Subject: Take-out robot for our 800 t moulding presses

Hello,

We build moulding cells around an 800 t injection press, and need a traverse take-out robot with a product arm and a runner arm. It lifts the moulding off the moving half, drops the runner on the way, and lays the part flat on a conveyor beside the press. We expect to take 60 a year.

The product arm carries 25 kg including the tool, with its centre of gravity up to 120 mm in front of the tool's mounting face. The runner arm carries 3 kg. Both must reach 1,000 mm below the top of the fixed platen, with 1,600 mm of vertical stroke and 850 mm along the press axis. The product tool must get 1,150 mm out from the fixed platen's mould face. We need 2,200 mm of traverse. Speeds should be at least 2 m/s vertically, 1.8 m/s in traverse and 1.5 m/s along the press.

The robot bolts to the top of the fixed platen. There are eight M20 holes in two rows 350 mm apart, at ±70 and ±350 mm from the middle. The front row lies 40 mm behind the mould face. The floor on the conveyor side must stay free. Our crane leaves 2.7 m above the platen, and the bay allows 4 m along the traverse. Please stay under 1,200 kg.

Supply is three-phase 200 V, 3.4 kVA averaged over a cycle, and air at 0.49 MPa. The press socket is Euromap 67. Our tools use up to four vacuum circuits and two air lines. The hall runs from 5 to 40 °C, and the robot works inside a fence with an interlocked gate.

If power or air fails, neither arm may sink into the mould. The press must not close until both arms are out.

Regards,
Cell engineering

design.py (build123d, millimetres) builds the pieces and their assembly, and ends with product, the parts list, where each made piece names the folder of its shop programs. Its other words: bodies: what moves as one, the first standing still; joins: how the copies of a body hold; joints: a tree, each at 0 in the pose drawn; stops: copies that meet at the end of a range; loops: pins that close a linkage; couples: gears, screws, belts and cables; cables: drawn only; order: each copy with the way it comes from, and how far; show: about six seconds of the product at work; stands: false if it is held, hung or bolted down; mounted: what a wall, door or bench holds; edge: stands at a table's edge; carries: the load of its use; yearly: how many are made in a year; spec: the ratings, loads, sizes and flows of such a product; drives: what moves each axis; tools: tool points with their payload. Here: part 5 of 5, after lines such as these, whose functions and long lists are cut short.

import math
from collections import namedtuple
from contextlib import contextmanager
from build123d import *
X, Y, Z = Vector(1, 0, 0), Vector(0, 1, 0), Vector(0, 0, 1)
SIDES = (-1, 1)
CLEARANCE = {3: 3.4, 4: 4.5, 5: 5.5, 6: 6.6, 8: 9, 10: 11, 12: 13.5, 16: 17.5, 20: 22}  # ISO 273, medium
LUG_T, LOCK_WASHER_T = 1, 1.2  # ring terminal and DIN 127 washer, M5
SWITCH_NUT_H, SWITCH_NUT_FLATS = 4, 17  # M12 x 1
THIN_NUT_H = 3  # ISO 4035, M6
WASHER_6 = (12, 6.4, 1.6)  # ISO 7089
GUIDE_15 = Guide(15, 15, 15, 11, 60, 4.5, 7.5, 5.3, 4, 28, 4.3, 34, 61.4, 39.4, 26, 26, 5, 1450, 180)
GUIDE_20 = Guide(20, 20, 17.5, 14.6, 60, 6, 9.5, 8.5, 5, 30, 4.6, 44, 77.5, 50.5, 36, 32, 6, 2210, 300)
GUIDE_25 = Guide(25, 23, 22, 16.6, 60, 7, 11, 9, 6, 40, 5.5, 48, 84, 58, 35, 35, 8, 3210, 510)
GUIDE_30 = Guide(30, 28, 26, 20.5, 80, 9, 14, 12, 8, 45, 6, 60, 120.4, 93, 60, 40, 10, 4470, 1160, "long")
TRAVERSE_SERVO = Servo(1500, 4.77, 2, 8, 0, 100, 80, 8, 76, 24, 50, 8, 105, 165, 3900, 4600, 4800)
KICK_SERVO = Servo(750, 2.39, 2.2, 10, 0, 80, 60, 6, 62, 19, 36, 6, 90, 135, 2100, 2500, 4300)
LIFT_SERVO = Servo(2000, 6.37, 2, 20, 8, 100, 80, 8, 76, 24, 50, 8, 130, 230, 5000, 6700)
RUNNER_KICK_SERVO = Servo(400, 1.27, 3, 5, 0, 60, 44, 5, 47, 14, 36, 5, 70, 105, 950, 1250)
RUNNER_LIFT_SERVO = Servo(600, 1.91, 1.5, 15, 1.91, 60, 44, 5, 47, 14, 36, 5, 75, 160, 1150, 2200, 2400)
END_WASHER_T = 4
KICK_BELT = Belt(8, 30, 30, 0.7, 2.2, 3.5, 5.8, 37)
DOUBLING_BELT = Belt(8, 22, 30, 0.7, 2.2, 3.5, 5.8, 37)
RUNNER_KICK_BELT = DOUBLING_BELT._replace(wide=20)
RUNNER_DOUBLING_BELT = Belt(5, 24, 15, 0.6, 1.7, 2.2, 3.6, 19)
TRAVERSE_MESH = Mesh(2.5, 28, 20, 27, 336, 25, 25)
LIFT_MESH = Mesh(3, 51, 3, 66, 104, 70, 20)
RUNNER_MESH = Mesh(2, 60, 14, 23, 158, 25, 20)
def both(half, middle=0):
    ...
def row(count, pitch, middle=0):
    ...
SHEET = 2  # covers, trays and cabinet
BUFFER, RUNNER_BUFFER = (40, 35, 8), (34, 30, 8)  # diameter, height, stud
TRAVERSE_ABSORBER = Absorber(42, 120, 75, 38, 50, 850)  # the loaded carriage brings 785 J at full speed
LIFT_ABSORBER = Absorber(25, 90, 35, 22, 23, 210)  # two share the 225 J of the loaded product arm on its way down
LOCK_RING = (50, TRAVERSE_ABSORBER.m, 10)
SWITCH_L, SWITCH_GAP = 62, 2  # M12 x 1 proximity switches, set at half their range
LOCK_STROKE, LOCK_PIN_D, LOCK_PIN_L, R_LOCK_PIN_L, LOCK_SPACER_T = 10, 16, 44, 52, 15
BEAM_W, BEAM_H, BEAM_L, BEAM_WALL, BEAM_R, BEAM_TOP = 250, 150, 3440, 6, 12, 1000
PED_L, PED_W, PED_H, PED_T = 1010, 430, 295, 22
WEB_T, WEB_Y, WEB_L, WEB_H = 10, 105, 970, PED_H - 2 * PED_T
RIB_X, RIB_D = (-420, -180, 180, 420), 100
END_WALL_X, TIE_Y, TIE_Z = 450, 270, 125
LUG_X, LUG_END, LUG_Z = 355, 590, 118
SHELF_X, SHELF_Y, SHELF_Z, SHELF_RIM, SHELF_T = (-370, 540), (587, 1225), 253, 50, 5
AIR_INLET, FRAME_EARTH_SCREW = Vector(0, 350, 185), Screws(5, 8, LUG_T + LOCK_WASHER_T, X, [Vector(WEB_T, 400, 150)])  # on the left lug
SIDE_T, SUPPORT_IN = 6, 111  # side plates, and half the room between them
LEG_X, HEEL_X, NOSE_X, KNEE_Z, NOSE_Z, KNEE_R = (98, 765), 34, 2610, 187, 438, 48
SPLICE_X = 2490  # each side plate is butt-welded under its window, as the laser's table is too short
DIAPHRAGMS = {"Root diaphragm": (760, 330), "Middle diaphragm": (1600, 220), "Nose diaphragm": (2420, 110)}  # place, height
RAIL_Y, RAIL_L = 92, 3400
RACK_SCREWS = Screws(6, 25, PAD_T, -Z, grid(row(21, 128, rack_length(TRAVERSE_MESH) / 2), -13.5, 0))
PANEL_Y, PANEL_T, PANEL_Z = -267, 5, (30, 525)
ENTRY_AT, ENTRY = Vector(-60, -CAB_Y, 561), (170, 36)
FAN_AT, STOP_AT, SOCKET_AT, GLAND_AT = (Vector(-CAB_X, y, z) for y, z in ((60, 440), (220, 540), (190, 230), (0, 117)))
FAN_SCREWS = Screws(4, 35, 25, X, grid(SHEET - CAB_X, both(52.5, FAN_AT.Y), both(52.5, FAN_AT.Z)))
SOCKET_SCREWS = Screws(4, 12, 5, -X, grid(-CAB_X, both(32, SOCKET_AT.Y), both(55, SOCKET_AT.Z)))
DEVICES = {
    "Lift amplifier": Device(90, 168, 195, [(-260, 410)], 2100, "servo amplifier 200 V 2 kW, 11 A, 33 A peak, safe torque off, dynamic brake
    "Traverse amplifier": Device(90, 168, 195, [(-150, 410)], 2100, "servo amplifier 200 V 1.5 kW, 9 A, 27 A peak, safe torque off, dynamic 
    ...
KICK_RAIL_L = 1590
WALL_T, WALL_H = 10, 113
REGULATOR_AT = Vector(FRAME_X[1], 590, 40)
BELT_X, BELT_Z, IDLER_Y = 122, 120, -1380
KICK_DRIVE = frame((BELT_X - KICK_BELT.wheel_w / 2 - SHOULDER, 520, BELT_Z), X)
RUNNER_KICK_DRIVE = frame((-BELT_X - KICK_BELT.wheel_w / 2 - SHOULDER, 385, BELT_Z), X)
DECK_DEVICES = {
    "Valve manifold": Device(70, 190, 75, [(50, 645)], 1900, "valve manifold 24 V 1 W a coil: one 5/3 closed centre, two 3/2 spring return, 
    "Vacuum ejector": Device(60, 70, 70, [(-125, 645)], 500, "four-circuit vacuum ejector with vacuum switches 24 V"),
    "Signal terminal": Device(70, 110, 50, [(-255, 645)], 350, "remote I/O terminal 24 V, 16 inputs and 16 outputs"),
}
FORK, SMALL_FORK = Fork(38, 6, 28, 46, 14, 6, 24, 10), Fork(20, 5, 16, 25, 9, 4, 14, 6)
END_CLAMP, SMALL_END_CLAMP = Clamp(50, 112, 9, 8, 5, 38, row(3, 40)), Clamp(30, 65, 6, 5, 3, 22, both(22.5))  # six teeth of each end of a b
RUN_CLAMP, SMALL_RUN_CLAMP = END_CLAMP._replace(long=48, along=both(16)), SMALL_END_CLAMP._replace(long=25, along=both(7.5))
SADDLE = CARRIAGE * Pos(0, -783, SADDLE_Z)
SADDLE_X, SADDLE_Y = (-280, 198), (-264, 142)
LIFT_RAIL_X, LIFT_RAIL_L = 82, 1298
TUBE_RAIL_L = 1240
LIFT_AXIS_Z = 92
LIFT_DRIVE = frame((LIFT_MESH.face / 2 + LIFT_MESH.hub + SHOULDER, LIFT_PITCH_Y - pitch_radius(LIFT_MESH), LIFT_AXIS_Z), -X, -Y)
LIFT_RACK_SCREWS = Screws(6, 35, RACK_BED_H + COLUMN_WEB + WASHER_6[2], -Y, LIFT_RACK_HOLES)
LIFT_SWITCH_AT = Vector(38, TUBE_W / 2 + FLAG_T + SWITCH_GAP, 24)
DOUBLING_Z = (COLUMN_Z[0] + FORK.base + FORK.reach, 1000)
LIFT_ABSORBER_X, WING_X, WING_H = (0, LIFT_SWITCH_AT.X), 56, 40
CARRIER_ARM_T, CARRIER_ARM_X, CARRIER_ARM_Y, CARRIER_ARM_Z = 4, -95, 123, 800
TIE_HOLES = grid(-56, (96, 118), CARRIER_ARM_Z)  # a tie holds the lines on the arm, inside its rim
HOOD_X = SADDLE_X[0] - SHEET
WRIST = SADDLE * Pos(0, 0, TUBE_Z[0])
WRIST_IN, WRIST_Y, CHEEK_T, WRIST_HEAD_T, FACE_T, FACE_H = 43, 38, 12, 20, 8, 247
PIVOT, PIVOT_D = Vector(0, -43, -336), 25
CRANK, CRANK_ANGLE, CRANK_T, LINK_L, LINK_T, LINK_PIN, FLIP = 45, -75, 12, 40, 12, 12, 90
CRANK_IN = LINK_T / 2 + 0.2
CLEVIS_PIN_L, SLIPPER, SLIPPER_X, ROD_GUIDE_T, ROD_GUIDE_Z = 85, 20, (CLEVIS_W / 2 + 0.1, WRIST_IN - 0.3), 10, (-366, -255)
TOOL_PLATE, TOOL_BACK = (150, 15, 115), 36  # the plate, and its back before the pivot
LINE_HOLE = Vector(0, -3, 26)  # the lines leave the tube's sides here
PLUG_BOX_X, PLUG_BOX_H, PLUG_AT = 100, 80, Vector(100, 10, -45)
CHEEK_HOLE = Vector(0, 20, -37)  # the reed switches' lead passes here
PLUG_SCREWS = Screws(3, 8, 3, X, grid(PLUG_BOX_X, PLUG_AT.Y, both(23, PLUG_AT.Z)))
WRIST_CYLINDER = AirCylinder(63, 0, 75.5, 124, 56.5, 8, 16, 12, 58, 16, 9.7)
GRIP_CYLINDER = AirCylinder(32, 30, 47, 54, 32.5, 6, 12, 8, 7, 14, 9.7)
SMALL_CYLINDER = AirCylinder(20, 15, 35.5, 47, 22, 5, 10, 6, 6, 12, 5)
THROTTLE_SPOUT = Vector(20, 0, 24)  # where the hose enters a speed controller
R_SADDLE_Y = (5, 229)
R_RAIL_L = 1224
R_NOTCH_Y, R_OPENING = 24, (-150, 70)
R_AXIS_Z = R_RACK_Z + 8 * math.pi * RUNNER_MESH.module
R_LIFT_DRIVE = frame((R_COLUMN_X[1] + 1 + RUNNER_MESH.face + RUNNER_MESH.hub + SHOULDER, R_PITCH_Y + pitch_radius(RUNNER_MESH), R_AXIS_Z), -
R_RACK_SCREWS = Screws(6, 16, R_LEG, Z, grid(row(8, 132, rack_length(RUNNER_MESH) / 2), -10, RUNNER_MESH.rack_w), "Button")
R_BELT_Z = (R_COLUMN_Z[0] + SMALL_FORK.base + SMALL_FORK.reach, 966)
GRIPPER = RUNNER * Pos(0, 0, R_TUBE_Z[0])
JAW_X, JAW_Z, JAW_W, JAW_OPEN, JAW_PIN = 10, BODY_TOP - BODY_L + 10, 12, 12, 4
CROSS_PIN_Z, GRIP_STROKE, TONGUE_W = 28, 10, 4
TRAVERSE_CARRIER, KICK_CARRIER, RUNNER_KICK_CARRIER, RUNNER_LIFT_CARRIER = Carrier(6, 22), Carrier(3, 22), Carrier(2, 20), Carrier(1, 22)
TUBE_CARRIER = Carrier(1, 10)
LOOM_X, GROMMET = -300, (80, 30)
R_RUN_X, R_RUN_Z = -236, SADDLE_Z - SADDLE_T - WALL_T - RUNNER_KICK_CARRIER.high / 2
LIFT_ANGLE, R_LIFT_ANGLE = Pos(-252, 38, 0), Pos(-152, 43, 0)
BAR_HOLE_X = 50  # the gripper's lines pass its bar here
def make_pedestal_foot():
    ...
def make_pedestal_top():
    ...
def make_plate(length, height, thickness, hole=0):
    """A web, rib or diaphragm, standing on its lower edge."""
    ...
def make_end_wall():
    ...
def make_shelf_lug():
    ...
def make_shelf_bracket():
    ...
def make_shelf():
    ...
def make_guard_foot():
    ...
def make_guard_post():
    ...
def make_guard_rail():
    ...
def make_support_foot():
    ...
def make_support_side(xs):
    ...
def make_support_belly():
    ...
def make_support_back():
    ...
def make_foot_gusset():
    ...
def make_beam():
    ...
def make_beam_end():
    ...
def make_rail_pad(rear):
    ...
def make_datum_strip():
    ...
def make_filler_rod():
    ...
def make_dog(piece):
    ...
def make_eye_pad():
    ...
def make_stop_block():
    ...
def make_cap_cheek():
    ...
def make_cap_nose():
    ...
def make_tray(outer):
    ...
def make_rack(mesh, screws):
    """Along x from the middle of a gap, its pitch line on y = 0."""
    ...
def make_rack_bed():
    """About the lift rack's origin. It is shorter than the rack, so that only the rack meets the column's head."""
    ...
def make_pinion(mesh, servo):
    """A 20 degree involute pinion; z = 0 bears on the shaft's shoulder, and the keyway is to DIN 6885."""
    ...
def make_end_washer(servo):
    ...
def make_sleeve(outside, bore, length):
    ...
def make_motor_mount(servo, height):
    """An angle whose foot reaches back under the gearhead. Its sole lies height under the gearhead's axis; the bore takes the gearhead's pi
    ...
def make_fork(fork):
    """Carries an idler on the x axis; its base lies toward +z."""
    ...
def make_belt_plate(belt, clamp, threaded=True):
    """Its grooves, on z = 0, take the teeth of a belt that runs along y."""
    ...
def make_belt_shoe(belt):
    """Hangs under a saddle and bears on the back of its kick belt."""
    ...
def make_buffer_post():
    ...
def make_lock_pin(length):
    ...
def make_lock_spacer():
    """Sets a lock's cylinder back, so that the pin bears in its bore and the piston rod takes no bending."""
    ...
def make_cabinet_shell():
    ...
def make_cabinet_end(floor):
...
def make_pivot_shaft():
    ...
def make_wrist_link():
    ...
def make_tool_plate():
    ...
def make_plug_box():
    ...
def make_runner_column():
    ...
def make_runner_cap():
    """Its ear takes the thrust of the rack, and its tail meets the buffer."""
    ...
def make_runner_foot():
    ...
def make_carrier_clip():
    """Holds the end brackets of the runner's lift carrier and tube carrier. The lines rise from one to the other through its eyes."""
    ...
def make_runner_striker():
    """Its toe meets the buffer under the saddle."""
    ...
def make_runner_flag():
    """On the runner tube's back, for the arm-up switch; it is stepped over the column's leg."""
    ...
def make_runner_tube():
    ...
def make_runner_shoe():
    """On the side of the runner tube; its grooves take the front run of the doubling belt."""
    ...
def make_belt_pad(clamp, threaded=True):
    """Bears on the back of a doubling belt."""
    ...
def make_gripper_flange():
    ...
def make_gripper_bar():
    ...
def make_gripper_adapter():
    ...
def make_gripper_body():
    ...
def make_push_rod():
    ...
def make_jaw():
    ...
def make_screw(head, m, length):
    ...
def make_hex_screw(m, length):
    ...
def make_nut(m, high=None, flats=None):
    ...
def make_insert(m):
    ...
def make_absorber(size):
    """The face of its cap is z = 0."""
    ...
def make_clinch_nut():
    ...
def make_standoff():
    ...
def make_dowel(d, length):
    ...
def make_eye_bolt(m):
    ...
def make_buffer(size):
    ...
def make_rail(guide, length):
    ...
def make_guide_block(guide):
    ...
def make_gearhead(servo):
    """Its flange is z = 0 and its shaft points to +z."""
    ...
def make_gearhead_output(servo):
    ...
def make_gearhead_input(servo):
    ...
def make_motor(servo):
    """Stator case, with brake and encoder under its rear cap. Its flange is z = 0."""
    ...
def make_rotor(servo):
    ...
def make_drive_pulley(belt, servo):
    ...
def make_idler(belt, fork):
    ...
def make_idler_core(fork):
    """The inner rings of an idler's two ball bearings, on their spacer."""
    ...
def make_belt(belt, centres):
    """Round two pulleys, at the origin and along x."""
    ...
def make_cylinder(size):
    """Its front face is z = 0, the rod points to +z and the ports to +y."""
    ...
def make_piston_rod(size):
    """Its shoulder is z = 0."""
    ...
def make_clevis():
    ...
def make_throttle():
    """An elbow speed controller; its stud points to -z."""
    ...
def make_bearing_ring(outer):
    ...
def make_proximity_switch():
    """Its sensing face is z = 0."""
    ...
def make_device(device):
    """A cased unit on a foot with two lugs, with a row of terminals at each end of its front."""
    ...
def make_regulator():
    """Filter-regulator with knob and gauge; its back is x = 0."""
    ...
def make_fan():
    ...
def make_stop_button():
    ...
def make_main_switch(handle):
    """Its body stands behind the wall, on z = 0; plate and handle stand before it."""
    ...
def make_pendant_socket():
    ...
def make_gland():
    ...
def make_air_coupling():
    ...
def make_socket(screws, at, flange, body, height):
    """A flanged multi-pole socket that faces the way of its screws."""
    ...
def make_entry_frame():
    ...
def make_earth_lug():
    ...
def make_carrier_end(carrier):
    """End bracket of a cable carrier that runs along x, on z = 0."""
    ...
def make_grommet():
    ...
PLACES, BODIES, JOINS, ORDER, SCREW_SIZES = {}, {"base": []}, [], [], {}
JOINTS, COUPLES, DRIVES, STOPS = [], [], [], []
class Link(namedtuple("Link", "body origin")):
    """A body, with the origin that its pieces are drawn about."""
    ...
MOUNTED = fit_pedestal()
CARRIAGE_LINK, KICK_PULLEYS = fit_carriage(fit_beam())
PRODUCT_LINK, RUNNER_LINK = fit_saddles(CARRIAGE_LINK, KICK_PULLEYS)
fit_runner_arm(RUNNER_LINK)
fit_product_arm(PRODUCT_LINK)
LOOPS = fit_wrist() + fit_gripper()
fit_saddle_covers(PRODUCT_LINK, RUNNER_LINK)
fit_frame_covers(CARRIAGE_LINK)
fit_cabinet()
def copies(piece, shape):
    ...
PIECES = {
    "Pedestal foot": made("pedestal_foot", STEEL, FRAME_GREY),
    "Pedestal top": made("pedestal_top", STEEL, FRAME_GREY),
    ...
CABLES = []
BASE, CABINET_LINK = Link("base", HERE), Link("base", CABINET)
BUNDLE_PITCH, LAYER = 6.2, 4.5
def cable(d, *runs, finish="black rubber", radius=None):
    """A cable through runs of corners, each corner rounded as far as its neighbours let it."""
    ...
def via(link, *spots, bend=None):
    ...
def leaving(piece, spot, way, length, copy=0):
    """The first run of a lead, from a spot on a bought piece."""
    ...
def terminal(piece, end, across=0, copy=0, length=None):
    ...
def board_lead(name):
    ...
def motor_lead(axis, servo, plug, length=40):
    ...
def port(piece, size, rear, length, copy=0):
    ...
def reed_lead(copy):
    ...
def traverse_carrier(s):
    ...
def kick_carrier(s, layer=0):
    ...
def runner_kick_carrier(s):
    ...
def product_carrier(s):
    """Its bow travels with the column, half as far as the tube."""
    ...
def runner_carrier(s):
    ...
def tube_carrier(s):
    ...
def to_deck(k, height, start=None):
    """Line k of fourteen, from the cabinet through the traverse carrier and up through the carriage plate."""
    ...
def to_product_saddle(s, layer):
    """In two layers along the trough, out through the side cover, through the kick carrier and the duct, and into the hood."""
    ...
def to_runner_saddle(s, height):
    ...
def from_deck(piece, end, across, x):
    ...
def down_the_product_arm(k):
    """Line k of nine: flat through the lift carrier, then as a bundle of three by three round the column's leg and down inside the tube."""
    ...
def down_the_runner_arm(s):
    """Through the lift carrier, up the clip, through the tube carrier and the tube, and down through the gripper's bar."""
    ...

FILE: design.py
def lay_carriers():
    ways = (traverse_carrier, kick_carrier, runner_kick_carrier, product_carrier, runner_carrier, tube_carrier)
    for way, carrier in zip(ways, (TRAVERSE_CARRIER, KICK_CARRIER, RUNNER_KICK_CARRIER, KICK_CARRIER, RUNNER_LIFT_CARRIER, TUBE_CARRIER)):
        for s in row(carrier.lanes, carrier.high):
            cable(carrier.high, way(s), finish="black plastic")
    (near, far), under, over = TIE_HOLES, -Z * (CARRIER_ARM_T + 1.5), Z * 21
    cable(1.2, via(Link("product tube", SADDLE), (near + far) / 2 + under, near + under, near + over, far + over, far + under, (near + far) / 2 + under + Y), finish="white plastic")


def lay_servo_cables():
    for plug, d in enumerate((9, 6.5)):  # power with brake, then encoder
        end = SIDES[plug]
        cable(d, to_deck(2 + plug, 185 + 62 * plug, terminal("Traverse amplifier", end)), motor_lead("Traverse", TRAVERSE_SERVO, plug))
        cable(d, to_deck(4 + plug, 235 - 22 * plug, terminal("Kick amplifier", end)), motor_lead("Kick", KICK_SERVO, plug, 60 - 22 * plug))
        cable(d, to_deck(8 + plug, 200, terminal("Runner kick amplifier", end)), motor_lead("Runner kick", RUNNER_KICK_SERVO, plug))
        across = to_runner_saddle(-6 - 9 * plug, 140) + via(RUNNER_LINK, (150, 154 + 9 * plug, 140))
        cable(d, to_deck(6 + plug, 55, terminal("Runner lift amplifier", end)), across, motor_lead("Runner lift", RUNNER_LIFT_SERVO, plug, 33))
        y = -175 - 20 * plug
        conduit = via(PRODUCT_LINK, (-150, y, 186), (90, y, 186), (170, y, 232 + 9 * plug)) + motor_lead("Lift", LIFT_SERVO, plug, 72 + 9 * plug)
        cable(d, to_deck(10 + plug, 55, terminal("Lift amplifier", end)), to_product_saddle(-17 - 9 * plug, LAYER), conduit, radius=48)
        cable(16, conduit, finish="grey plastic", radius=48)


def lay_air_and_signals():
    wrist, gripper, (x, y, z) = Link("product tube", WRIST), Link("runner tube", GRIPPER), REGULATOR_AT
    cable(10, to_deck(0, z), via(CARRIAGE_LINK, (-171, y - 7, z), (x, y - 7, z)), finish="blue plastic")
    cable(10, via(CARRIAGE_LINK, (x, y + 7, z), (133, y + 7, z), (133, y + 7, 115)), terminal("Valve manifold", -1, 20, length=40)[::-1], finish="blue plastic")
    cable(6, terminal("Valve manifold", 1, 28), terminal("Vacuum ejector", -1, 20)[::-1], finish="blue plastic")
    cable(8, to_deck(1, 82, terminal("Motion controller", 1)), terminal("Signal terminal", -1, -25)[::-1])
    cable(5, terminal("Signal terminal", -1, 15, length=70), terminal("Valve manifold", 1, 15, length=45)[::-1])
    cable(5, terminal("Signal terminal", -1, 25), terminal("Vacuum ejector", 1, 25)[::-1])
    cable(6, to_deck(12, 100, terminal("Safety relay", -1, 16)), terminal("Valve manifold", 1, 22, length=55)[::-1])
    cable(6, to_deck(13, 82, board_lead("switches")), terminal("Signal terminal", 1, 30)[::-1])
    for copy, x in enumerate((-96, -88)):
        cable(4, leaving("Proximity switch", Z * SWITCH_L, Z, 20, copy), via(CARRIAGE_LINK, (x, 300, 24), (x, 560, 24), (-190, 600, 70)), terminal("Signal terminal", -1, 8 * copy - 12)[::-1])

    def product_line(piece, across, s, layer=LAYER):
        return from_deck(piece, 1, across, LOOM_X + s) + to_product_saddle(s, layer)

    # Four vacuum hoses, two air hoses and the signal cable end in the tool socket; two hoses work the wrist.
    lines = ["Vacuum ejector", "Vacuum ejector", "wrist", "Vacuum ejector", "Vacuum ejector", "Signal terminal", "Valve manifold", "Valve manifold", "wrist"]
    for k, use in enumerate(lines):
        down = product_line("Valve manifold" if use == "wrist" else use, 6 * k - 24, BUNDLE_PITCH * (k - 4), -LAYER) + down_the_product_arm(k)
        _, y, z = down[-1][1] - WRIST.position
        if use == "wrist":
            spout = leaving("Speed controller", THROTTLE_SPOUT, X, 30, k // 8)[::-1]
            out = via(wrist, (-62, y, z)) + via(wrist, (-62, 18, -60)) * (k < 8) + spout
        else:
            x, end, y = 39 + z, PLUG_AT.Z + z - LINE_HOLE.Z, y - LINE_HOLE.Y
            out = via(wrist, (x, LINE_HOLE.Y + y, z), (x, PLUG_AT.Y + y, -8), (x, PLUG_AT.Y + y, end), (PLUG_AT.X - 16, PLUG_AT.Y + y, end))
        cable(6, down, out, radius=19)
    cable(4, product_line("Valve manifold", -28, 19), via(PRODUCT_LINK, (-150, -150, 186), (160, -150, 186), (153, -95, 150)), port("Lock cylinder", SMALL_CYLINDER, False, 36, 1))
    back = WRIST_CYLINDER.side / 2 + 1.5
    cable(3, via(wrist, (0, back, -115), (0, back, CHEEK_HOLE.Z), CHEEK_HOLE + X * 28, CHEEK_HOLE + X * 64, (PLUG_AT.X - 16, PLUG_AT.Y + 6, PLUG_AT.Z + 12)))
    cable(3, product_line("Signal terminal", 15, 29), via(PRODUCT_LINK, (-150, -143, 186)), reed_lead(1))
    behind = via(PRODUCT_LINK, (-170, 0, 70), (-150, 138, 110), (WING_X + 14, 138, 110), (WING_X + 14, 138, LIFT_SWITCH_AT.Z))
    cable(4, product_line("Signal terminal", -15, -8), behind, leaving("Proximity switch", Z * SWITCH_L, Z, 24, 3)[::-1])

    def runner_line(piece, across, s, height):
        return from_deck(piece, 1, across, R_RUN_X + s) + to_runner_saddle(s, height)

    bow = via(gripper, (BAR_HOLE_X, 1.8, -52), (150, 10, -42), (175, 0, -105), (120, 0, -118))
    cable(4, runner_line("Valve manifold", -2, 2, 30), down_the_runner_arm(1.8), bow, port("Gripper cylinder", GRIP_CYLINDER, True, 22), radius=25)
    cable(3, runner_line("Signal terminal", -5, 6, 38), down_the_runner_arm(-2), via(gripper, (BAR_HOLE_X, -2, -64), (GRIP_CYLINDER.side / 2, -12, -64)))
    cable(4, runner_line("Valve manifold", 6, 10, 95), via(RUNNER_LINK, (-125, 100, 95)), port("Lock cylinder", SMALL_CYLINDER, False, 40))
    cable(3, runner_line("Signal terminal", 25, 18.5, 130), reed_lead(0))
    cable(4, runner_line("Signal terminal", 5, 15, 60), via(RUNNER_LINK, (0, 133, 60)), leaving("Proximity switch", Z * SWITCH_L, Z, 18, 2)[::-1])


def wire_cabinet():
    def earth(copy, length):
        return leaving("Earth lug", (14, 0, 5), Z, length, copy)

    def back(piece, spot, length=60):
        return leaving(piece, spot, X if piece == "Press socket" else -Z, length)

    amplifiers = [piece for piece in DEVICES if piece.endswith("amplifier")]
    cable(14, via(CABINET_LINK, GLAND_AT - X * 60, GLAND_AT + X * 110), back("Main switch", (0, 15, -50))[::-1])
    cable(4, via(CABINET_LINK, GLAND_AT - X * 60, GLAND_AT + X * 30), earth(1, 60)[::-1], finish="green plastic")
    x, z = ENTRY_AT.X + 73, ENTRY_AT.Z
    bond = via(CABINET_LINK, (x, PANEL_Y + 270, z), (x, FRAME_EARTH_SCREW.points[0].Y - sum(SHELF_Y) / 2, z))
    cable(4, earth(2, 290), bond, earth(0, 60)[::-1], finish="green plastic")
    cable(4, earth(3, 120), terminal("Earth terminal", -1, length=80)[::-1], finish="green plastic")
    for k, piece in enumerate(amplifiers + ["Noise filter", "Power supply"]):
        cable(4, terminal("Earth terminal", 1, 36 - 12 * k), terminal(piece, -1, -4)[::-1], finish="green plastic")
    wires = [
        (10, back("Main switch", (0, -15, -50)), terminal("Main breaker", -1)),
        (10, terminal("Main breaker", 1), terminal("Noise filter", 1)),
        (10, terminal("Noise filter", -1, -15), terminal("Contactor", -1)),
        (10, terminal("Contactor", 1), terminal("Contactor", -1, copy=1)),
        (10, terminal("Noise filter", -1, 15, length=200), terminal("Supply breaker", -1, length=195)),
        (7, terminal("Supply breaker", 1), terminal("Power supply", -1, 10)),
        *((10, terminal("Contactor", 1, 12 - 12 * copy, 1), terminal("Branch breaker", -1, copy=copy)) for copy in range(3)),
        *((10, terminal("Branch breaker", 1, 12 * max(k - 3, -1), min(k, 2)), terminal(piece, -1, 10)) for k, piece in enumerate(amplifiers)),
        *((9, terminal(piece, -1, -30, length=80), terminal("Braking resistor", -1, copy=copy, length=245)) for copy, piece in enumerate(amplifiers[:2])),
        (7, terminal("Power supply", 1), terminal("Fuse block", -1)),
        *((4, terminal("Fuse block", 1, 18 - 4 * k), terminal(piece, -1, -12)) for k, piece in enumerate(amplifiers)),
        (4, terminal("Fuse block", 1, -3), terminal("Motion controller", -1, 22)),
        (4, terminal("Fuse block", 1, -8), terminal("Safety relay", 1, -17)),
        (4, terminal("Fuse block", 1, -13), board_lead("supply")),
        (4, terminal("Fuse block", 1, -18, length=225), leaving("Fan", (0, -58, FAN_SCREWS.grip), Z, 30)),
        *((4, terminal(a, 1, -12), terminal(b, 1, 12)) for a, b in zip(amplifiers, amplifiers[1:] + ["Motion controller"])),
        *((5, terminal("Safety relay", 1, 17 - 5 * k), terminal(piece, 1)) for k, piece in enumerate(amplifiers)),
        *((5, terminal("Safety relay", -1, 8 - 8 * copy), terminal("Contactor", -1, -14, copy)) for copy in (0, 1)),
        (4, terminal("Safety relay", 1, -10), terminal("Motion controller", -1, 12)),
        (5, terminal("Safety relay", -1, -6, length=200), back("Stop button", (0, 0, -45), 40)),
        (6, terminal("Safety relay", -1, -12, length=170), back("Press socket", (16, 0, 25))),
        (6, terminal("Safety relay", -1, -18, length=185), back("Pendant socket", (4, 0, -14))),
        (6, terminal("Motion controller", -1, 2, length=200), back("Pendant socket", (-4, 0, -14))),
        (6, terminal("Motion controller", -1, -8), board_lead("permits")),
        (8, terminal("Motion controller", -1, -20), board_lead("signals")),
        (8, board_lead("to press"), back("Press socket", (16, 0, 0))),
        (7, board_lead("from press"), back("Press socket", (16, 0, -25))),
    ]
    for d, one, other in wires:
        cable(d, one, other[::-1], finish="grey plastic")


lay_carriers()
lay_servo_cables()
lay_air_and_signals()
wire_cabinet()

if __name__ == "__main__":
    assembly = Compound(children=[
        *copies("Pedestal foot", make_pedestal_foot()),  # Pedestal foot
        *copies("Pedestal top", make_pedestal_top()),  # Pedestal top
        *copies("Front web", make_plate(WEB_L, WEB_H, WEB_T)),  # Front web
        *copies("Rear web", make_plate(2 * END_WALL_X, WEB_H, WEB_T)),  # Rear web
        *copies("Pedestal rib", make_plate(RIB_D, WEB_H, WEB_T)),  # Pedestal rib
        *copies("End wall", make_end_wall()),  # End wall
        *copies("Tie plate", make_plate(2 * (END_WALL_X + WEB_T), PED_H - PED_T - LUG_Z, WEB_T)),  # Tie plate
        *copies("Shelf lug", make_shelf_lug()),  # Shelf lug
        *copies("Shelf bracket", make_shelf_bracket()),  # Shelf bracket
        *copies("Shelf", make_shelf()),  # Shelf
        *copies("Guard foot", make_guard_foot()),  # Guard foot
        *copies("Guard post", make_guard_post()),  # Guard post
        *copies("Guard rail", make_guard_rail()),  # Guard rail
        *copies("Support foot", make_support_foot()),  # Support foot
        *copies("Support side", make_support_side((0, SPLICE_X))),  # Support side
        *copies("Support tip", make_support_side((SPLICE_X, NOSE_X))),  # Support tip
        *copies("Support belly", make_support_belly()),  # Support belly
        *copies("Support back", make_support_back()),  # Support back
        *copies("Root diaphragm", make_plate(2 * SUPPORT_IN, DIAPHRAGMS["Root diaphragm"][1], SIDE_T, 30)),  # Root diaphragm
        *copies("Middle diaphragm", make_plate(2 * SUPPORT_IN, DIAPHRAGMS["Middle diaphragm"][1], SIDE_T, 30)),  # Middle diaphragm
        *copies("Nose diaphragm", make_plate(2 * SUPPORT_IN, DIAPHRAGMS["Nose diaphragm"][1], SIDE_T, 30)),  # Nose diaphragm
        *copies("Foot gusset", make_foot_gusset()),  # Foot gusset
        *copies("Beam", make_beam()),  # Beam
        *copies("Beam end", make_beam_end()),  # Beam end
        *copies("Front rail pad", make_rail_pad(False)),  # Front rail pad
        *copies("Rear rail pad", make_rail_pad(True)),  # Rear rail pad
        *copies("Eye pad", make_eye_pad()),  # Eye pad
        *copies("Stop block", make_stop_block()),  # Stop block
        *copies("Zone dog", make_dog("Zone dog")),  # Zone dog

        *copies("Release dog", make_dog("Release dog")),  # Release dog
        *copies("Filler rod", make_filler_rod()),  # Filler rod
        *copies("Datum strip", make_datum_strip()),  # Datum strip
        *copies("Cap nose", make_cap_nose()),  # Cap nose
        *copies("Cap cheek", make_cap_cheek()),  # Cap cheek
        *copies("Inner tray", make_tray(False)),  # Inner tray
        *copies("Outer tray", make_tray(True)),  # Outer tray
        *copies("Traverse rack", make_rack(TRAVERSE_MESH, RACK_SCREWS)),  # Traverse rack
        *copies("Cabinet shell", make_cabinet_shell()),  # Cabinet shell
        *copies("Cabinet floor", make_cabinet_end(True)),  # Cabinet floor
        *copies("Cabinet roof", make_cabinet_end(False)),  # Cabinet roof
        *copies("Mounting panel", make_mounting_panel()),  # Mounting panel
        *copies("Cabinet door", make_cabinet_door()),  # Cabinet door
        *copies("Interlock board", make_interlock_board()),  # Interlock board
        *copies("Carriage plate", make_carriage_plate()),  # Carriage plate
        *copies("Traverse striker", make_traverse_striker()),  # Traverse striker
        *copies("Carrier hanger", make_carrier_hanger()),  # Carrier hanger
        *copies("Left kick beam", make_kick_beam(False)),  # Left kick beam
        *copies("Left wall", make_carriage_wall(False)),  # Left wall
        *copies("Left side cover", make_side_cover(False)),  # Left side cover
        *copies("Left brace", make_brace(False)),  # Left brace
        *copies("Left cheek", make_wrist_cheek(False)),  # Left cheek
        *copies("Right kick beam", make_kick_beam(True)),  # Right kick beam
        *copies("Right wall", make_carriage_wall(True)),  # Right wall
        *copies("Right side cover", make_side_cover(True)),  # Right side cover
        *copies("Right brace", make_brace(True)),  # Right brace
        *copies("Right cheek", make_wrist_cheek(True)),  # Right cheek
        *copies("End member", make_end_member()),  # End member
        *copies("Rear stop", make_rear_stop()),  # Rear stop
        *copies("Nose cover", make_nose_cover()),  # Nose cover
        *copies("Housing", make_housing()),  # Housing
        *copies("Housing front", make_housing_end(False)),  # Housing front
        *copies("Housing back", make_housing_end(True)),  # Housing back
        *copies("Cover panel", make_cover_panel()),  # Cover panel
        *copies("Product front panel", make_cover_panel(guard=True)),  # Product front panel
        *copies("Pinion guard", make_pinion_guard()),  # Pinion guard
        *copies("Runner left panel", make_cover_panel((HOOD_X, R_OPENING[0]))),  # Runner left panel
        *copies("Runner right panel", make_cover_panel((R_OPENING[1], SADDLE_X[1] + SHEET))),  # Runner right panel
        *copies("Product hood", make_cover_hood(SADDLE_Y, both(40, LIFT_ANGLE.position.Y), True)),  # Product hood
        *copies("Runner hood", make_cover_hood(R_SADDLE_Y, both(16, R_LIFT_ANGLE.position.Y))),  # Runner hood
        *copies("Product cover side", make_cover_side(SADDLE_Y, LIFT_SERVO, LIFT_DRIVE)),  # Product cover side
        *copies("Runner cover side", make_cover_side(R_SADDLE_Y, RUNNER_LIFT_SERVO, R_LIFT_DRIVE)),  # Runner cover side
        *copies("Kick tray", make_kick_tray()),  # Kick tray
        *copies("Carrier clip", make_carrier_clip()),  # Carrier clip
        *copies("Carrier duct", make_carrier_duct()),  # Carrier duct
        *copies("Product saddle", make_product_saddle()),  # Product saddle
        *copies("Runner saddle", make_runner_saddle()),  # Runner saddle
        *copies("Upright", make_upright()),  # Upright
        *copies("Runner upright", make_runner_upright()),  # Runner upright
        *copies("Runner brace", make_runner_brace()),  # Runner brace
        *copies("Belt anchor", make_belt_anchor()),  # Belt anchor
        *copies("Switch bracket", make_switch_bracket()),  # Switch bracket
        *copies("Runner anchor", make_runner_anchor()),  # Runner anchor
        *copies("Kick mount", make_motor_mount(KICK_SERVO, BELT_Z)),  # Kick mount
        *copies("Runner kick mount", make_motor_mount(RUNNER_KICK_SERVO, BELT_Z)),  # Runner kick mount
        *copies("Lift mount", make_motor_mount(LIFT_SERVO, LIFT_AXIS_Z)),  # Lift mount
        *copies("Runner lift mount", make_motor_mount(RUNNER_LIFT_SERVO, R_AXIS_Z)),  # Runner lift mount
        *copies("Lift carrier angle", make_carrier_angle(KICK_CARRIER)),  # Lift carrier angle
        *copies("Runner lift carrier angle", make_carrier_angle(RUNNER_LIFT_CARRIER)),  # Runner lift carrier angle
        *copies("Carrier arm", make_carrier_arm()),  # Carrier arm
        *copies("Traverse pinion", make_pinion(TRAVERSE_MESH, TRAVERSE_SERVO)),  # Traverse pinion
        *copies("Lift pinion", make_pinion(LIFT_MESH, LIFT_SERVO)),  # Lift pinion
        *copies("Runner lift pinion", make_pinion(RUNNER_MESH, RUNNER_LIFT_SERVO)),  # Runner lift pinion
        *copies("End washer 24", make_end_washer(LIFT_SERVO)),  # End washer 24
        *copies("End washer 19", make_end_washer(KICK_SERVO)),  # End washer 19
        *copies("End washer 14", make_end_washer(RUNNER_KICK_SERVO)),  # End washer 14
        *copies("Idler fork", make_fork(FORK)),  # Idler fork
        *copies("Small idler fork", make_fork(SMALL_FORK)),  # Small idler fork
        *copies("Kick shoe", make_belt_shoe(KICK_BELT)),  # Kick shoe
        *copies("Runner kick shoe", make_belt_shoe(RUNNER_KICK_BELT)),  # Runner kick shoe
        *copies("Belt plate", make_belt_plate(KICK_BELT, END_CLAMP)),  # Belt plate
        *copies("Anchor plate", make_belt_plate(DOUBLING_BELT, RUN_CLAMP)),  # Anchor plate
        *copies("Tube belt plate", make_belt_plate(DOUBLING_BELT, END_CLAMP, threaded=False)),  # Tube belt plate
        *copies("Runner anchor plate", make_belt_plate(RUNNER_DOUBLING_BELT, SMALL_RUN_CLAMP)),  # Runner anchor plate
        *copies("Tube belt pad", make_belt_pad(END_CLAMP, threaded=False)),  # Tube belt pad
        *copies("Runner belt pad", make_belt_pad(SMALL_END_CLAMP)),  # Runner belt pad
        *copies("Runner shoe", make_runner_shoe()),  # Runner shoe
        *copies("Buffer post", make_buffer_post()),  # Buffer post
        *copies("Lock spacer", make_lock_spacer()),  # Lock spacer
        *copies("Lock pin", make_lock_pin(LOCK_PIN_L)),  # Lock pin
        *copies("Runner lock pin", make_lock_pin(R_LOCK_PIN_L)),  # Runner lock pin
        *copies("Product column", make_product_column()),  # Product column
        *copies("Product tube", make_product_tube()),  # Product tube
        *copies("Runner column", make_runner_column()),  # Runner column
        *copies("Runner tube", make_runner_tube()),  # Runner tube
        *copies("Lift rack", make_rack(LIFT_MESH, LIFT_RACK_SCREWS)),  # Lift rack
        *copies("Rack bed", make_rack_bed()),  # Rack bed
        *copies("Runner rack", make_rack(RUNNER_MESH, R_RACK_SCREWS)),  # Runner rack
        *copies("Column head", make_column_head()),  # Column head
        *copies("Column cap", make_column_cap()),  # Column cap
        *copies("Column foot", make_column_foot()),  # Column foot
        *copies("Cap strap", make_cap_strap()),  # Cap strap
        *copies("Block shim", make_block_shim()),  # Block shim
        *copies("Tube flag", make_tube_flag()),  # Tube flag
        *copies("Runner flag", make_runner_flag()),  # Runner flag
        *copies("Lift striker", make_lift_striker()),  # Lift striker
        *copies("Runner cap", make_runner_cap()),  # Runner cap
        *copies("Runner foot", make_runner_foot()),  # Runner foot
        *copies("Runner striker", make_runner_striker()),  # Runner striker
        *copies("Wrist head", make_wrist_head()),  # Wrist head
        *copies("Cylinder seat", make_cylinder_seat()),  # Cylinder seat
        *copies("Wrist face", make_wrist_face()),  # Wrist face
        *copies("Heel bar", make_heel_bar()),  # Heel bar
        *copies("Crank", make_crank()),  # Crank
        *copies("Wrist link", make_wrist_link()),  # Wrist link
        *copies("Rod guide", make_rod_guide()),  # Rod guide
        *copies("Slipper", make_slipper()),  # Slipper
        *copies("Pivot shaft", make_pivot_shaft()),  # Pivot shaft
        *copies("Pivot spacer", make_sleeve(PIVOT_D + 5, PIVOT_D + 0.1, WRIST_IN - CRANK_IN - CRANK_T)),  # Pivot spacer
        *copies("Pivot washer", make_sleeve(PIVOT_D + 3.5, CLEARANCE[6], END_WASHER_T)),  # Pivot washer
        *copies("Tool plate", make_tool_plate()),  # Tool plate
        *copies("Plug box", make_plug_box()),  # Plug box
        *copies("Gripper flange", make_gripper_flange()),  # Gripper flange
        *copies("Gripper bar", make_gripper_bar()),  # Gripper bar
        *copies("Gripper adapter", make_gripper_adapter()),  # Gripper adapter
        *copies("Gripper body", make_gripper_body()),  # Gripper body
        *copies("Push rod", make_push_rod()),  # Push rod
        *copies("Jaw", make_jaw()),  # Jaw
        *copies("Traverse rail", make_rail(GUIDE_30, RAIL_L)),  # Traverse rail
        *copies("Traverse block", make_guide_block(GUIDE_30)),  # Traverse block
        *copies("Kick rail", make_rail(GUIDE_25, KICK_RAIL_L)),  # Kick rail
        *copies("Kick block", make_guide_block(GUIDE_25)),  # Kick block
        *copies("Lift rail", make_rail(GUIDE_25, LIFT_RAIL_L)),  # Lift rail
        *copies("Lift block", make_guide_block(GUIDE_25)),  # Lift block
        *copies("Tube rail", make_rail(GUIDE_20, TUBE_RAIL_L)),  # Tube rail
        *copies("Tube block", make_guide_block(GUIDE_20)),  # Tube block
        *copies("Runner rail", make_rail(GUIDE_15, R_RAIL_L)),  # Runner rail
        *copies("Runner block", make_guide_block(GUIDE_15)),  # Runner block
        *copies("Traverse gearhead", make_gearhead(TRAVERSE_SERVO)),  # Traverse gearhead
        *copies("Traverse gearhead output", make_gearhead_output(TRAVERSE_SERVO)),  # Traverse gearhead output
        *copies("Traverse gearhead input", make_gearhead_input(TRAVERSE_SERVO)),  # Traverse gearhead input
        *copies("Traverse motor", make_motor(TRAVERSE_SERVO)),  # Traverse motor
        *copies("Traverse motor rotor", make_rotor(TRAVERSE_SERVO)),  # Traverse motor rotor
        *copies("Kick gearhead", make_gearhead(KICK_SERVO)),  # Kick gearhead
        *copies("Kick gearhead output", make_gearhead_output(KICK_SERVO)),  # Kick gearhead output
        *copies("Kick gearhead input", make_gearhead_input(KICK_SERVO)),  # Kick gearhead input
        *copies("Kick motor", make_motor(KICK_SERVO)),  # Kick motor
        *copies("Kick motor rotor", make_rotor(KICK_SERVO)),  # Kick motor rotor
        *copies("Lift gearhead", make_gearhead(LIFT_SERVO)),  # Lift gearhead
        *copies("Lift gearhead output", make_gearhead_output(LIFT_SERVO)),  # Lift gearhead output
        *copies("Lift gearhead input", make_gearhead_input(LIFT_SERVO)),  # Lift gearhead input
        *copies("Lift motor", make_motor(LIFT_SERVO)),  # Lift motor
        *copies("Lift motor rotor", make_rotor(LIFT_SERVO)),  # Lift motor rotor
        *copies("Runner kick gearhead", make_gearhead(RUNNER_KICK_SERVO)),  # Runner kick gearhead
        *copies("Runner kick gearhead output", make_gearhead_output(RUNNER_KICK_SERVO)),  # Runner kick gearhead output
        *copies("Runner kick gearhead input", make_gearhead_input(RUNNER_KICK_SERVO)),  # Runner kick gearhead input
        *copies("Runner kick motor", make_motor(RUNNER_KICK_SERVO)),  # Runner kick motor
        *copies("Runner kick motor rotor", make_rotor(RUNNER_KICK_SERVO)),  # Runner kick motor rotor
        *copies("Runner lift gearhead", make_gearhead(RUNNER_LIFT_SERVO)),  # Runner lift gearhead
        *copies("Runner lift gearhead output", make_gearhead_output(RUNNER_LIFT_SERVO)),  # Runner lift gearhead output
        *copies("Runner lift gearhead input", make_gearhead_input(RUNNER_LIFT_SERVO)),  # Runner lift gearhead input
        *copies("Runner lift motor", make_motor(RUNNER_LIFT_SERVO)),  # Runner lift motor
        *copies("Runner lift motor rotor", make_rotor(RUNNER_LIFT_SERVO)),  # Runner lift motor rotor
        *copies("Kick pulley", make_drive_pulley(KICK_BELT, KICK_SERVO)),  # Kick pulley
        *copies("Runner kick pulley", make_drive_pulley(RUNNER_KICK_BELT, RUNNER_KICK_SERVO)),  # Runner kick pulley
        *copies("Idler 30", make_idler(KICK_BELT, FORK)),  # Idler 30
        *copies("Idler 30 core", make_idler_core(FORK)),  # Idler 30 core
        *copies("Idler 22", make_idler(DOUBLING_BELT, FORK)),  # Idler 22
        *copies("Idler 22 core", make_idler_core(FORK)),  # Idler 22 core
        *copies("Narrow idler", make_idler(RUNNER_KICK_BELT, FORK)),  # Narrow idler
        *copies("Narrow idler core", make_idler_core(FORK)),  # Narrow idler core
        *copies("Runner idler", make_idler(RUNNER_DOUBLING_BELT, SMALL_FORK)),  # Runner idler
        *copies("Runner idler core", make_idler_core(SMALL_FORK)),  # Runner idler core
        *copies("Kick belt", make_belt(KICK_BELT, KICK_DRIVE.position.Y - IDLER_Y)),  # Kick belt
        *copies("Runner kick belt", make_belt(RUNNER_KICK_BELT, RUNNER_KICK_DRIVE.position.Y - IDLER_Y)),  # Runner kick belt
        *copies("Doubling belt", make_belt(DOUBLING_BELT, DOUBLING_Z[1] - DOUBLING_Z[0])),  # Doubling belt
        *copies("Runner doubling belt", make_belt(RUNNER_DOUBLING_BELT, R_BELT_Z[1] - R_BELT_Z[0])),  # Runner doubling belt
        *copies("Wrist cylinder", make_cylinder(WRIST_CYLINDER)),  # Wrist cylinder
        *copies("Wrist cylinder rod", make_piston_rod(WRIST_CYLINDER)),  # Wrist cylinder rod
        *copies("Lock cylinder", make_cylinder(SMALL_CYLINDER)),  # Lock cylinder
        *copies("Lock cylinder rod", make_piston_rod(SMALL_CYLINDER)),  # Lock cylinder rod
        *copies("Gripper cylinder", make_cylinder(GRIP_CYLINDER)),  # Gripper cylinder
        *copies("Gripper cylinder rod", make_piston_rod(GRIP_CYLINDER)),  # Gripper cylinder rod
        *copies("Speed controller", make_throttle()),  # Speed controller
        *copies("Rod clevis", make_clevis()),  # Rod clevis
        *copies("Link bush", make_sleeve(LINK_PIN + 2, LINK_PIN + 0.05, LINK_T)),  # Link bush
        *copies("Pivot bearing outer", make_bearing_ring(True)),  # Pivot bearing outer
        *copies("Pivot bearing inner", make_bearing_ring(False)),  # Pivot bearing inner
        *copies("Crank pin", make_dowel(12, 36)),  # Crank pin
        *copies("Clevis pin", make_dowel(LINK_PIN, CLEVIS_PIN_L)),  # Clevis pin
        *copies("Dowel 6x24", make_dowel(6, 24)),  # Dowel 6x24
        *copies("Dowel 10x30", make_dowel(10, 30)),  # Dowel 10x30
        *copies("Dowel 12x40", make_dowel(12, 40)),  # Dowel 12x40
        *copies("Idler axle", make_dowel(10, 50)),  # Idler axle
        *copies("Small idler axle", make_dowel(6, 30)),  # Small idler axle
        *copies("Jaw pin", make_dowel(4, 32)),  # Jaw pin
        *copies("Cross pin", make_dowel(4, 12)),  # Cross pin
        *copies("Buffer", make_buffer(BUFFER)),  # Buffer
        *copies("Runner buffer", make_buffer(RUNNER_BUFFER)),  # Runner buffer
        *copies("Traverse absorber", make_absorber(TRAVERSE_ABSORBER)),  # Traverse absorber
        *copies("Lock ring", make_sleeve(*LOCK_RING)),  # Lock ring
        *copies("Lift absorber", make_absorber(LIFT_ABSORBER)),  # Lift absorber
        *copies("Absorber nut", make_nut(25)),  # Absorber nut
        *copies("Eye bolt", make_eye_bolt(12)),  # Eye bolt
        *copies("Small eye bolt", make_eye_bolt(10)),  # Small eye bolt
        *copies("Spacer sleeve", make_sleeve(10, 5.3, WALL_T)),  # Spacer sleeve
        *copies("Proximity switch", make_proximity_switch()),  # Proximity switch
        *copies("Traverse carrier end", make_carrier_end(TRAVERSE_CARRIER)),  # Traverse carrier end
        *copies("Carrier end", make_carrier_end(KICK_CARRIER)),  # Carrier end
        *copies("Runner kick carrier end", make_carrier_end(RUNNER_KICK_CARRIER)),  # Runner kick carrier end
        *copies("Runner lift carrier end", make_carrier_end(RUNNER_LIFT_CARRIER)),  # Runner lift carrier end
        *copies("Tube carrier end", make_carrier_end(TUBE_CARRIER)),  # Tube carrier end
        *copies("Grommet", make_grommet()),  # Grommet
        *copies("Lift amplifier", make_device(DEVICES["Lift amplifier"])),  # Lift amplifier
        *copies("Traverse amplifier", make_device(DEVICES["Traverse amplifier"])),  # Traverse amplifier
        *copies("Kick amplifier", make_device(DEVICES["Kick amplifier"])),  # Kick amplifier
        *copies("Runner kick amplifier", make_device(DEVICES["Runner kick amplifier"])),  # Runner kick amplifier
        *copies("Runner lift amplifier", make_device(DEVICES["Runner lift amplifier"])),  # Runner lift amplifier
        *copies("Motion controller", make_device(DEVICES["Motion controller"])),  # Motion controller
        *copies("Braking resistor", make_device(DEVICES["Braking resistor"])),  # Braking resistor
        *copies("Main breaker", make_device(DEVICES["Main breaker"])),  # Main breaker
        *copies("Noise filter", make_device(DEVICES["Noise filter"])),  # Noise filter
        *copies("Contactor", make_device(DEVICES["Contactor"])),  # Contactor
        *copies("Safety relay", make_device(DEVICES["Safety relay"])),  # Safety relay
        *copies("Power supply", make_device(DEVICES["Power supply"])),  # Power supply
        *copies("Earth terminal", make_device(DEVICES["Earth terminal"])),  # Earth terminal
        *copies("Supply breaker", make_device(DEVICES["Supply breaker"])),  # Supply breaker
        *copies("Branch breaker", make_device(DEVICES["Branch breaker"])),  # Branch breaker
        *copies("Fuse block", make_device(DEVICES["Fuse block"])),  # Fuse block
        *copies("Valve manifold", make_device(DECK_DEVICES["Valve manifold"])),  # Valve manifold
        *copies("Vacuum ejector", make_device(DECK_DEVICES["Vacuum ejector"])),  # Vacuum ejector
        *copies("Signal terminal", make_device(DECK_DEVICES["Signal terminal"])),  # Signal terminal
        *copies("Regulator", make_regulator()),  # Regulator
        *copies("Fan", make_fan()),  # Fan
        *copies("Stop button", make_stop_button()),  # Stop button
        *copies("Stop button nut", make_nut(22)),  # Stop button nut
        *copies("Mains gland", make_gland()),  # Mains gland
        *copies("Mains gland nut", make_nut(25)),  # Mains gland nut
        *copies("Main switch", make_main_switch(False)),  # Main switch
        *copies("Main switch handle", make_main_switch(True)),  # Main switch handle
        *copies("Pendant socket", make_pendant_socket()),  # Pendant socket
        *copies("Pendant socket nut", make_nut(25)),  # Pendant socket nut
        *copies("Air coupling", make_air_coupling()),  # Air coupling
        *copies("Press socket", make_socket(SOCKET_SCREWS, SOCKET_AT, (40, 62), (24, 45), 28)),  # Press socket
        *copies("Tool socket", make_socket(PLUG_SCREWS, PLUG_AT, (14, 28), (10, 16), 5)),  # Tool socket
        *copies("Entry frame", make_entry_frame()),  # Entry frame
        *copies("Earth lug", make_earth_lug()),  # Earth lug
        *copies("Lock washer", make_sleeve(9.2, 5.1, LOCK_WASHER_T)),  # Lock washer
        *copies("Clinch nut", make_clinch_nut()),  # Clinch nut
        *copies("Standoff", make_standoff()),  # Standoff
        *copies("Switch nut", make_nut(12, SWITCH_NUT_H, SWITCH_NUT_FLATS)),  # Switch nut
        *copies("Levelling nut", make_nut(20)),  # Levelling nut
        *copies("Nut M3", make_nut(3)),  # Nut M3
        *copies("Nut M4", make_nut(4)),  # Nut M4
        *copies("Nut M5", make_nut(5)),  # Nut M5
        *copies("Nut M6", make_nut(6)),  # Nut M6
        *copies("Nut M12", make_nut(12)),  # Nut M12
        *copies("Thin nut M6", make_nut(6, THIN_NUT_H)),  # Thin nut M6
        *copies("Washer M6", make_sleeve(*WASHER_6)),  # Washer M6
        *copies("Insert M4", make_insert(4)),  # Insert M4
        *copies("Button screw M5x8", make_screw("Button", 5, 8)),  # Button screw M5x8
        *copies("Button screw M5x10", make_screw("Button", 5, 10)),  # Button screw M5x10
        *copies("Button screw M5x18", make_screw("Button", 5, 18)),  # Button screw M5x18
        *copies("Button screw M6x10", make_screw("Button", 6, 10)),  # Button screw M6x10
        *copies("Button screw M6x16", make_screw("Button", 6, 16)),  # Button screw M6x16
        *copies("Button screw M6x20", make_screw("Button", 6, 20)),  # Button screw M6x20
        *copies("Cap screw M3x6", make_screw("Cap", 3, 6)),  # Cap screw M3x6
        *copies("Cap screw M3x8", make_screw("Cap", 3, 8)),  # Cap screw M3x8
        *copies("Cap screw M3x16", make_screw("Cap", 3, 16)),  # Cap screw M3x16
        *copies("Cap screw M3x30", make_screw("Cap", 3, 30)),  # Cap screw M3x30
        *copies("Cap screw M4x8", make_screw("Cap", 4, 8)),  # Cap screw M4x8
        *copies("Cap screw M4x10", make_screw("Cap", 4, 10)),  # Cap screw M4x10
        *copies("Cap screw M4x12", make_screw("Cap", 4, 12)),  # Cap screw M4x12
        *copies("Cap screw M4x16", make_screw("Cap", 4, 16)),  # Cap screw M4x16
        *copies("Cap screw M4x20", make_screw("Cap", 4, 20)),  # Cap screw M4x20
        *copies("Cap screw M4x25", make_screw("Cap", 4, 25)),  # Cap screw M4x25
        *copies("Cap screw M4x35", make_screw("Cap", 4, 35)),  # Cap screw M4x35
        *copies("Cap screw M4x70", make_screw("Cap", 4, 70)),  # Cap screw M4x70
        *copies("Cap screw M5x8", make_screw("Cap", 5, 8)),  # Cap screw M5x8
        *copies("Cap screw M5x12", make_screw("Cap", 5, 12)),  # Cap screw M5x12
        *copies("Cap screw M5x16", make_screw("Cap", 5, 16)),  # Cap screw M5x16
        *copies("Cap screw M5x20", make_screw("Cap", 5, 20)),  # Cap screw M5x20
        *copies("Cap screw M5x25", make_screw("Cap", 5, 25)),  # Cap screw M5x25
        *copies("Cap screw M5x30", make_screw("Cap", 5, 30)),  # Cap screw M5x30
        *copies("Cap screw M5x50", make_screw("Cap", 5, 50)),  # Cap screw M5x50
        *copies("Cap screw M5x60", make_screw("Cap", 5, 60)),  # Cap screw M5x60
        *copies("Cap screw M6x16", make_screw("Cap", 6, 16)),  # Cap screw M6x16
        *copies("Cap screw M6x20", make_screw("Cap", 6, 20)),  # Cap screw M6x20
        *copies("Cap screw M6x25", make_screw("Cap", 6, 25)),  # Cap screw M6x25
        *copies("Cap screw M6x35", make_screw("Cap", 6, 35)),  # Cap screw M6x35
        *copies("Cap screw M8x20", make_screw("Cap", 8, 20)),  # Cap screw M8x20
        *copies("Cap screw M8x25", make_screw("Cap", 8, 25)),  # Cap screw M8x25
        *copies("Cap screw M8x30", make_screw("Cap", 8, 30)),  # Cap screw M8x30
        *copies("Cap screw M8x35", make_screw("Cap", 8, 35)),  # Cap screw M8x35
        *copies("Cap screw M8x45", make_screw("Cap", 8, 45)),  # Cap screw M8x45
        *copies("Cap screw M8x50", make_screw("Cap", 8, 50)),  # Cap screw M8x50
        *copies("Cap screw M10x20", make_screw("Cap", 10, 20)),  # Cap screw M10x20
        *copies("Cap screw M12x30", make_screw("Cap", 12, 30)),  # Cap screw M12x30
        *copies("Cap screw M12x45", make_screw("Cap", 12, 45)),  # Cap screw M12x45
        *copies("Cap screw M16x45", make_screw("Cap", 16, 45)),  # Cap screw M16x45
        *copies("Hex screw M4x20", make_hex_screw(4, 20)),  # Hex screw M4x20
        *copies("Hex screw M4x30", make_hex_screw(4, 30)),  # Hex screw M4x30
        *copies("Hex screw M6x16", make_hex_screw(6, 16)),  # Hex screw M6x16
        *copies("Hex screw M6x20", make_hex_screw(6, 20)),  # Hex screw M6x20
        *copies("Hex screw M6x40", make_hex_screw(6, 40)),  # Hex screw M6x40
        *copies("Hex screw M6x55", make_hex_screw(6, 55)),  # Hex screw M6x55
        *copies("Hex screw M20x40", make_hex_screw(20, 40)),  # Hex screw M20x40
    ])

product = {
    "name": "Traverse take-out robot with product arm and runner arm",
    "yearly": 60,
    "pieces": PIECES,
    "bodies": BODIES,
    "joins": JOINS,
    "joints": JOINTS,  # the controller keeps the two saddles apart
    "stops": STOPS,  # the ranges run from buffer to buffer; the controller's limits lie 10 short of them
    "loops": LOOPS,
    "couples": sorted(COUPLES, key=lambda c: "unit" in c),
    "drives": DRIVES,
    "tools": [
        {"on": "Tool plate-1", "at": (WRIST * Pos(PIVOT - Y * (TOOL_BACK + TOOL_PLATE[1]))).position, "payload_kg": 25},
        {"on": "Gripper body-1", "at": (GRIPPER * Pos(0, 0, JAW_Z - 40)).position, "payload_kg": 3},
    ],
    # Rails: 3 x 200 V, 14 A with both arms at work, from the mains by gland, padlockable main switch, 20 A breaker and filter (10 mm: 2.5 mm2).
    #   The mains earth has a screw of its own; a second bonds the pedestal, and a third the earth terminal, with a wire to each amplifier,
    #   the filter and the supply. The motors' cables earth what moves.
    #   3 x 200 V for the amplifiers, through two 25 A contactors in series and three 16 A breakers: lift, traverse, and the three small axes.
    #   Lift and traverse each have a 200 W braking resistor; the small amplifiers use their own.
    #   24 V, 10 A, from the power supply behind a 6 A breaker, by six 3.15 A fuses: amplifiers' logic 2 A; controller, pendant and, by the 8 mm bus cable,
    #   terminal and ejector 1.7 A; safety relay and contactor coils 0.7 A; brakes and valves, through that relay, 1.6 A; interlock board 0.5 A; fan 0.15 A.
    # Each motor has an amplifier of its name, a 9 mm power cable (4 x 1.5 mm2 and a pair for the brake) and a 6.5 mm encoder cable:
    #   traverse 9 A, 18 A at the peak; kick 5 A, 11 A; lift 11 A, 22 A; runner kick 2.8 A, 8.4 A; runner lift 4.2 A, 6.3 A.
    # Both zone switches, both arm-up switches (4 mm leads), the reed switches of gripper and drop locks (3 mm), the manifold's pressure switch (5 mm) and
    #   the tool socket with the wrist's reed switches (6 mm) are inputs of the signal terminal; its outputs work the valves and the ejector.
    # The stop button (5 mm), the press's stop and gate contacts (6 mm) and the pendant's stop button and enabling switch (6 mm) open both channels
    #   of the safety relay; only the pendant's reset key closes it again. At once it tells the controller (4 mm), which brakes all axes, and cuts
    #   the valves' 24 V (6 mm): the wrist's valve shuts in its middle, the drop locks are vented and spring in, and the grippers keep their hold.
    #   After 0.4 s it takes away torque and the brakes' 24 V (5 mm to each amplifier) and drops both contactors. Without power, the dynamic brakes short the motors.
    #   The teach pendant hangs at the operator's place, outside the fence, on its own lead; it is left out, and its cables end at its socket.
    # The interlock board gives six permits to the press by relay contacts (8 mm), and takes six signals from it through optocouplers (7 mm):
    #   mould open, mould closed, ejector forward, ejector back, automatic and reject. They and the relays' read-back reach the controller by an 8 mm cable.
    #   "Mould area free" also runs through relays that the switches work by a cable of their own (6 mm): both arms up, or the carriage over the release dog.
    "cables": CABLES,
    "order": ORDER,
    "show": [
        {"move": {"lift": 600, "runner lift": 600, "kick": -120}, "seconds": 1},  # into the open mould
        {"move": {"kick": 40, "runner kick": 100}, "seconds": 0.5},
        {"move": {"grip": GRIP_STROKE}, "seconds": 0.2},
        {"move": {"kick": -120, "runner kick": 180}, "seconds": 0.5},  # part and runner come off
        {"move": {"lift": 0, "runner lift": 0}, "seconds": 1.1},  # with a full tool, the lift keeps to 7 m/s2 at the tool
        {"move": {"traverse": 1100}, "seconds": 0.9},
        {"move": {"grip": 0}, "seconds": 0.2},  # the runner drops
        {"move": {"traverse": 2100, "flip": FLIP, "runner kick": 0, "kick": -400}, "seconds": 1},
        {"move": {"lift": 800}, "seconds": 1.2},  # the part is laid down
        {"move": {"lift": 0}, "seconds": 1},
        {"move": {"traverse": 0, "flip": 0, "kick": 0}, "seconds": 1.5},
    ],
    "carries": [{"on": ["Tool plate-1"], "newtons": 250}],
    # It works on top of the press, inside the cell's fence, whose gate stops it; so racks and belts lie partly open.
    "stands": False,
    "mounted": MOUNTED,
    "edge": [0, -1, (PED_W - BEAM_W) / 2],  # the mould face of the fixed platen
    "spec": {"grams": 1000000, "volts": 200, "watts": 3400},
}
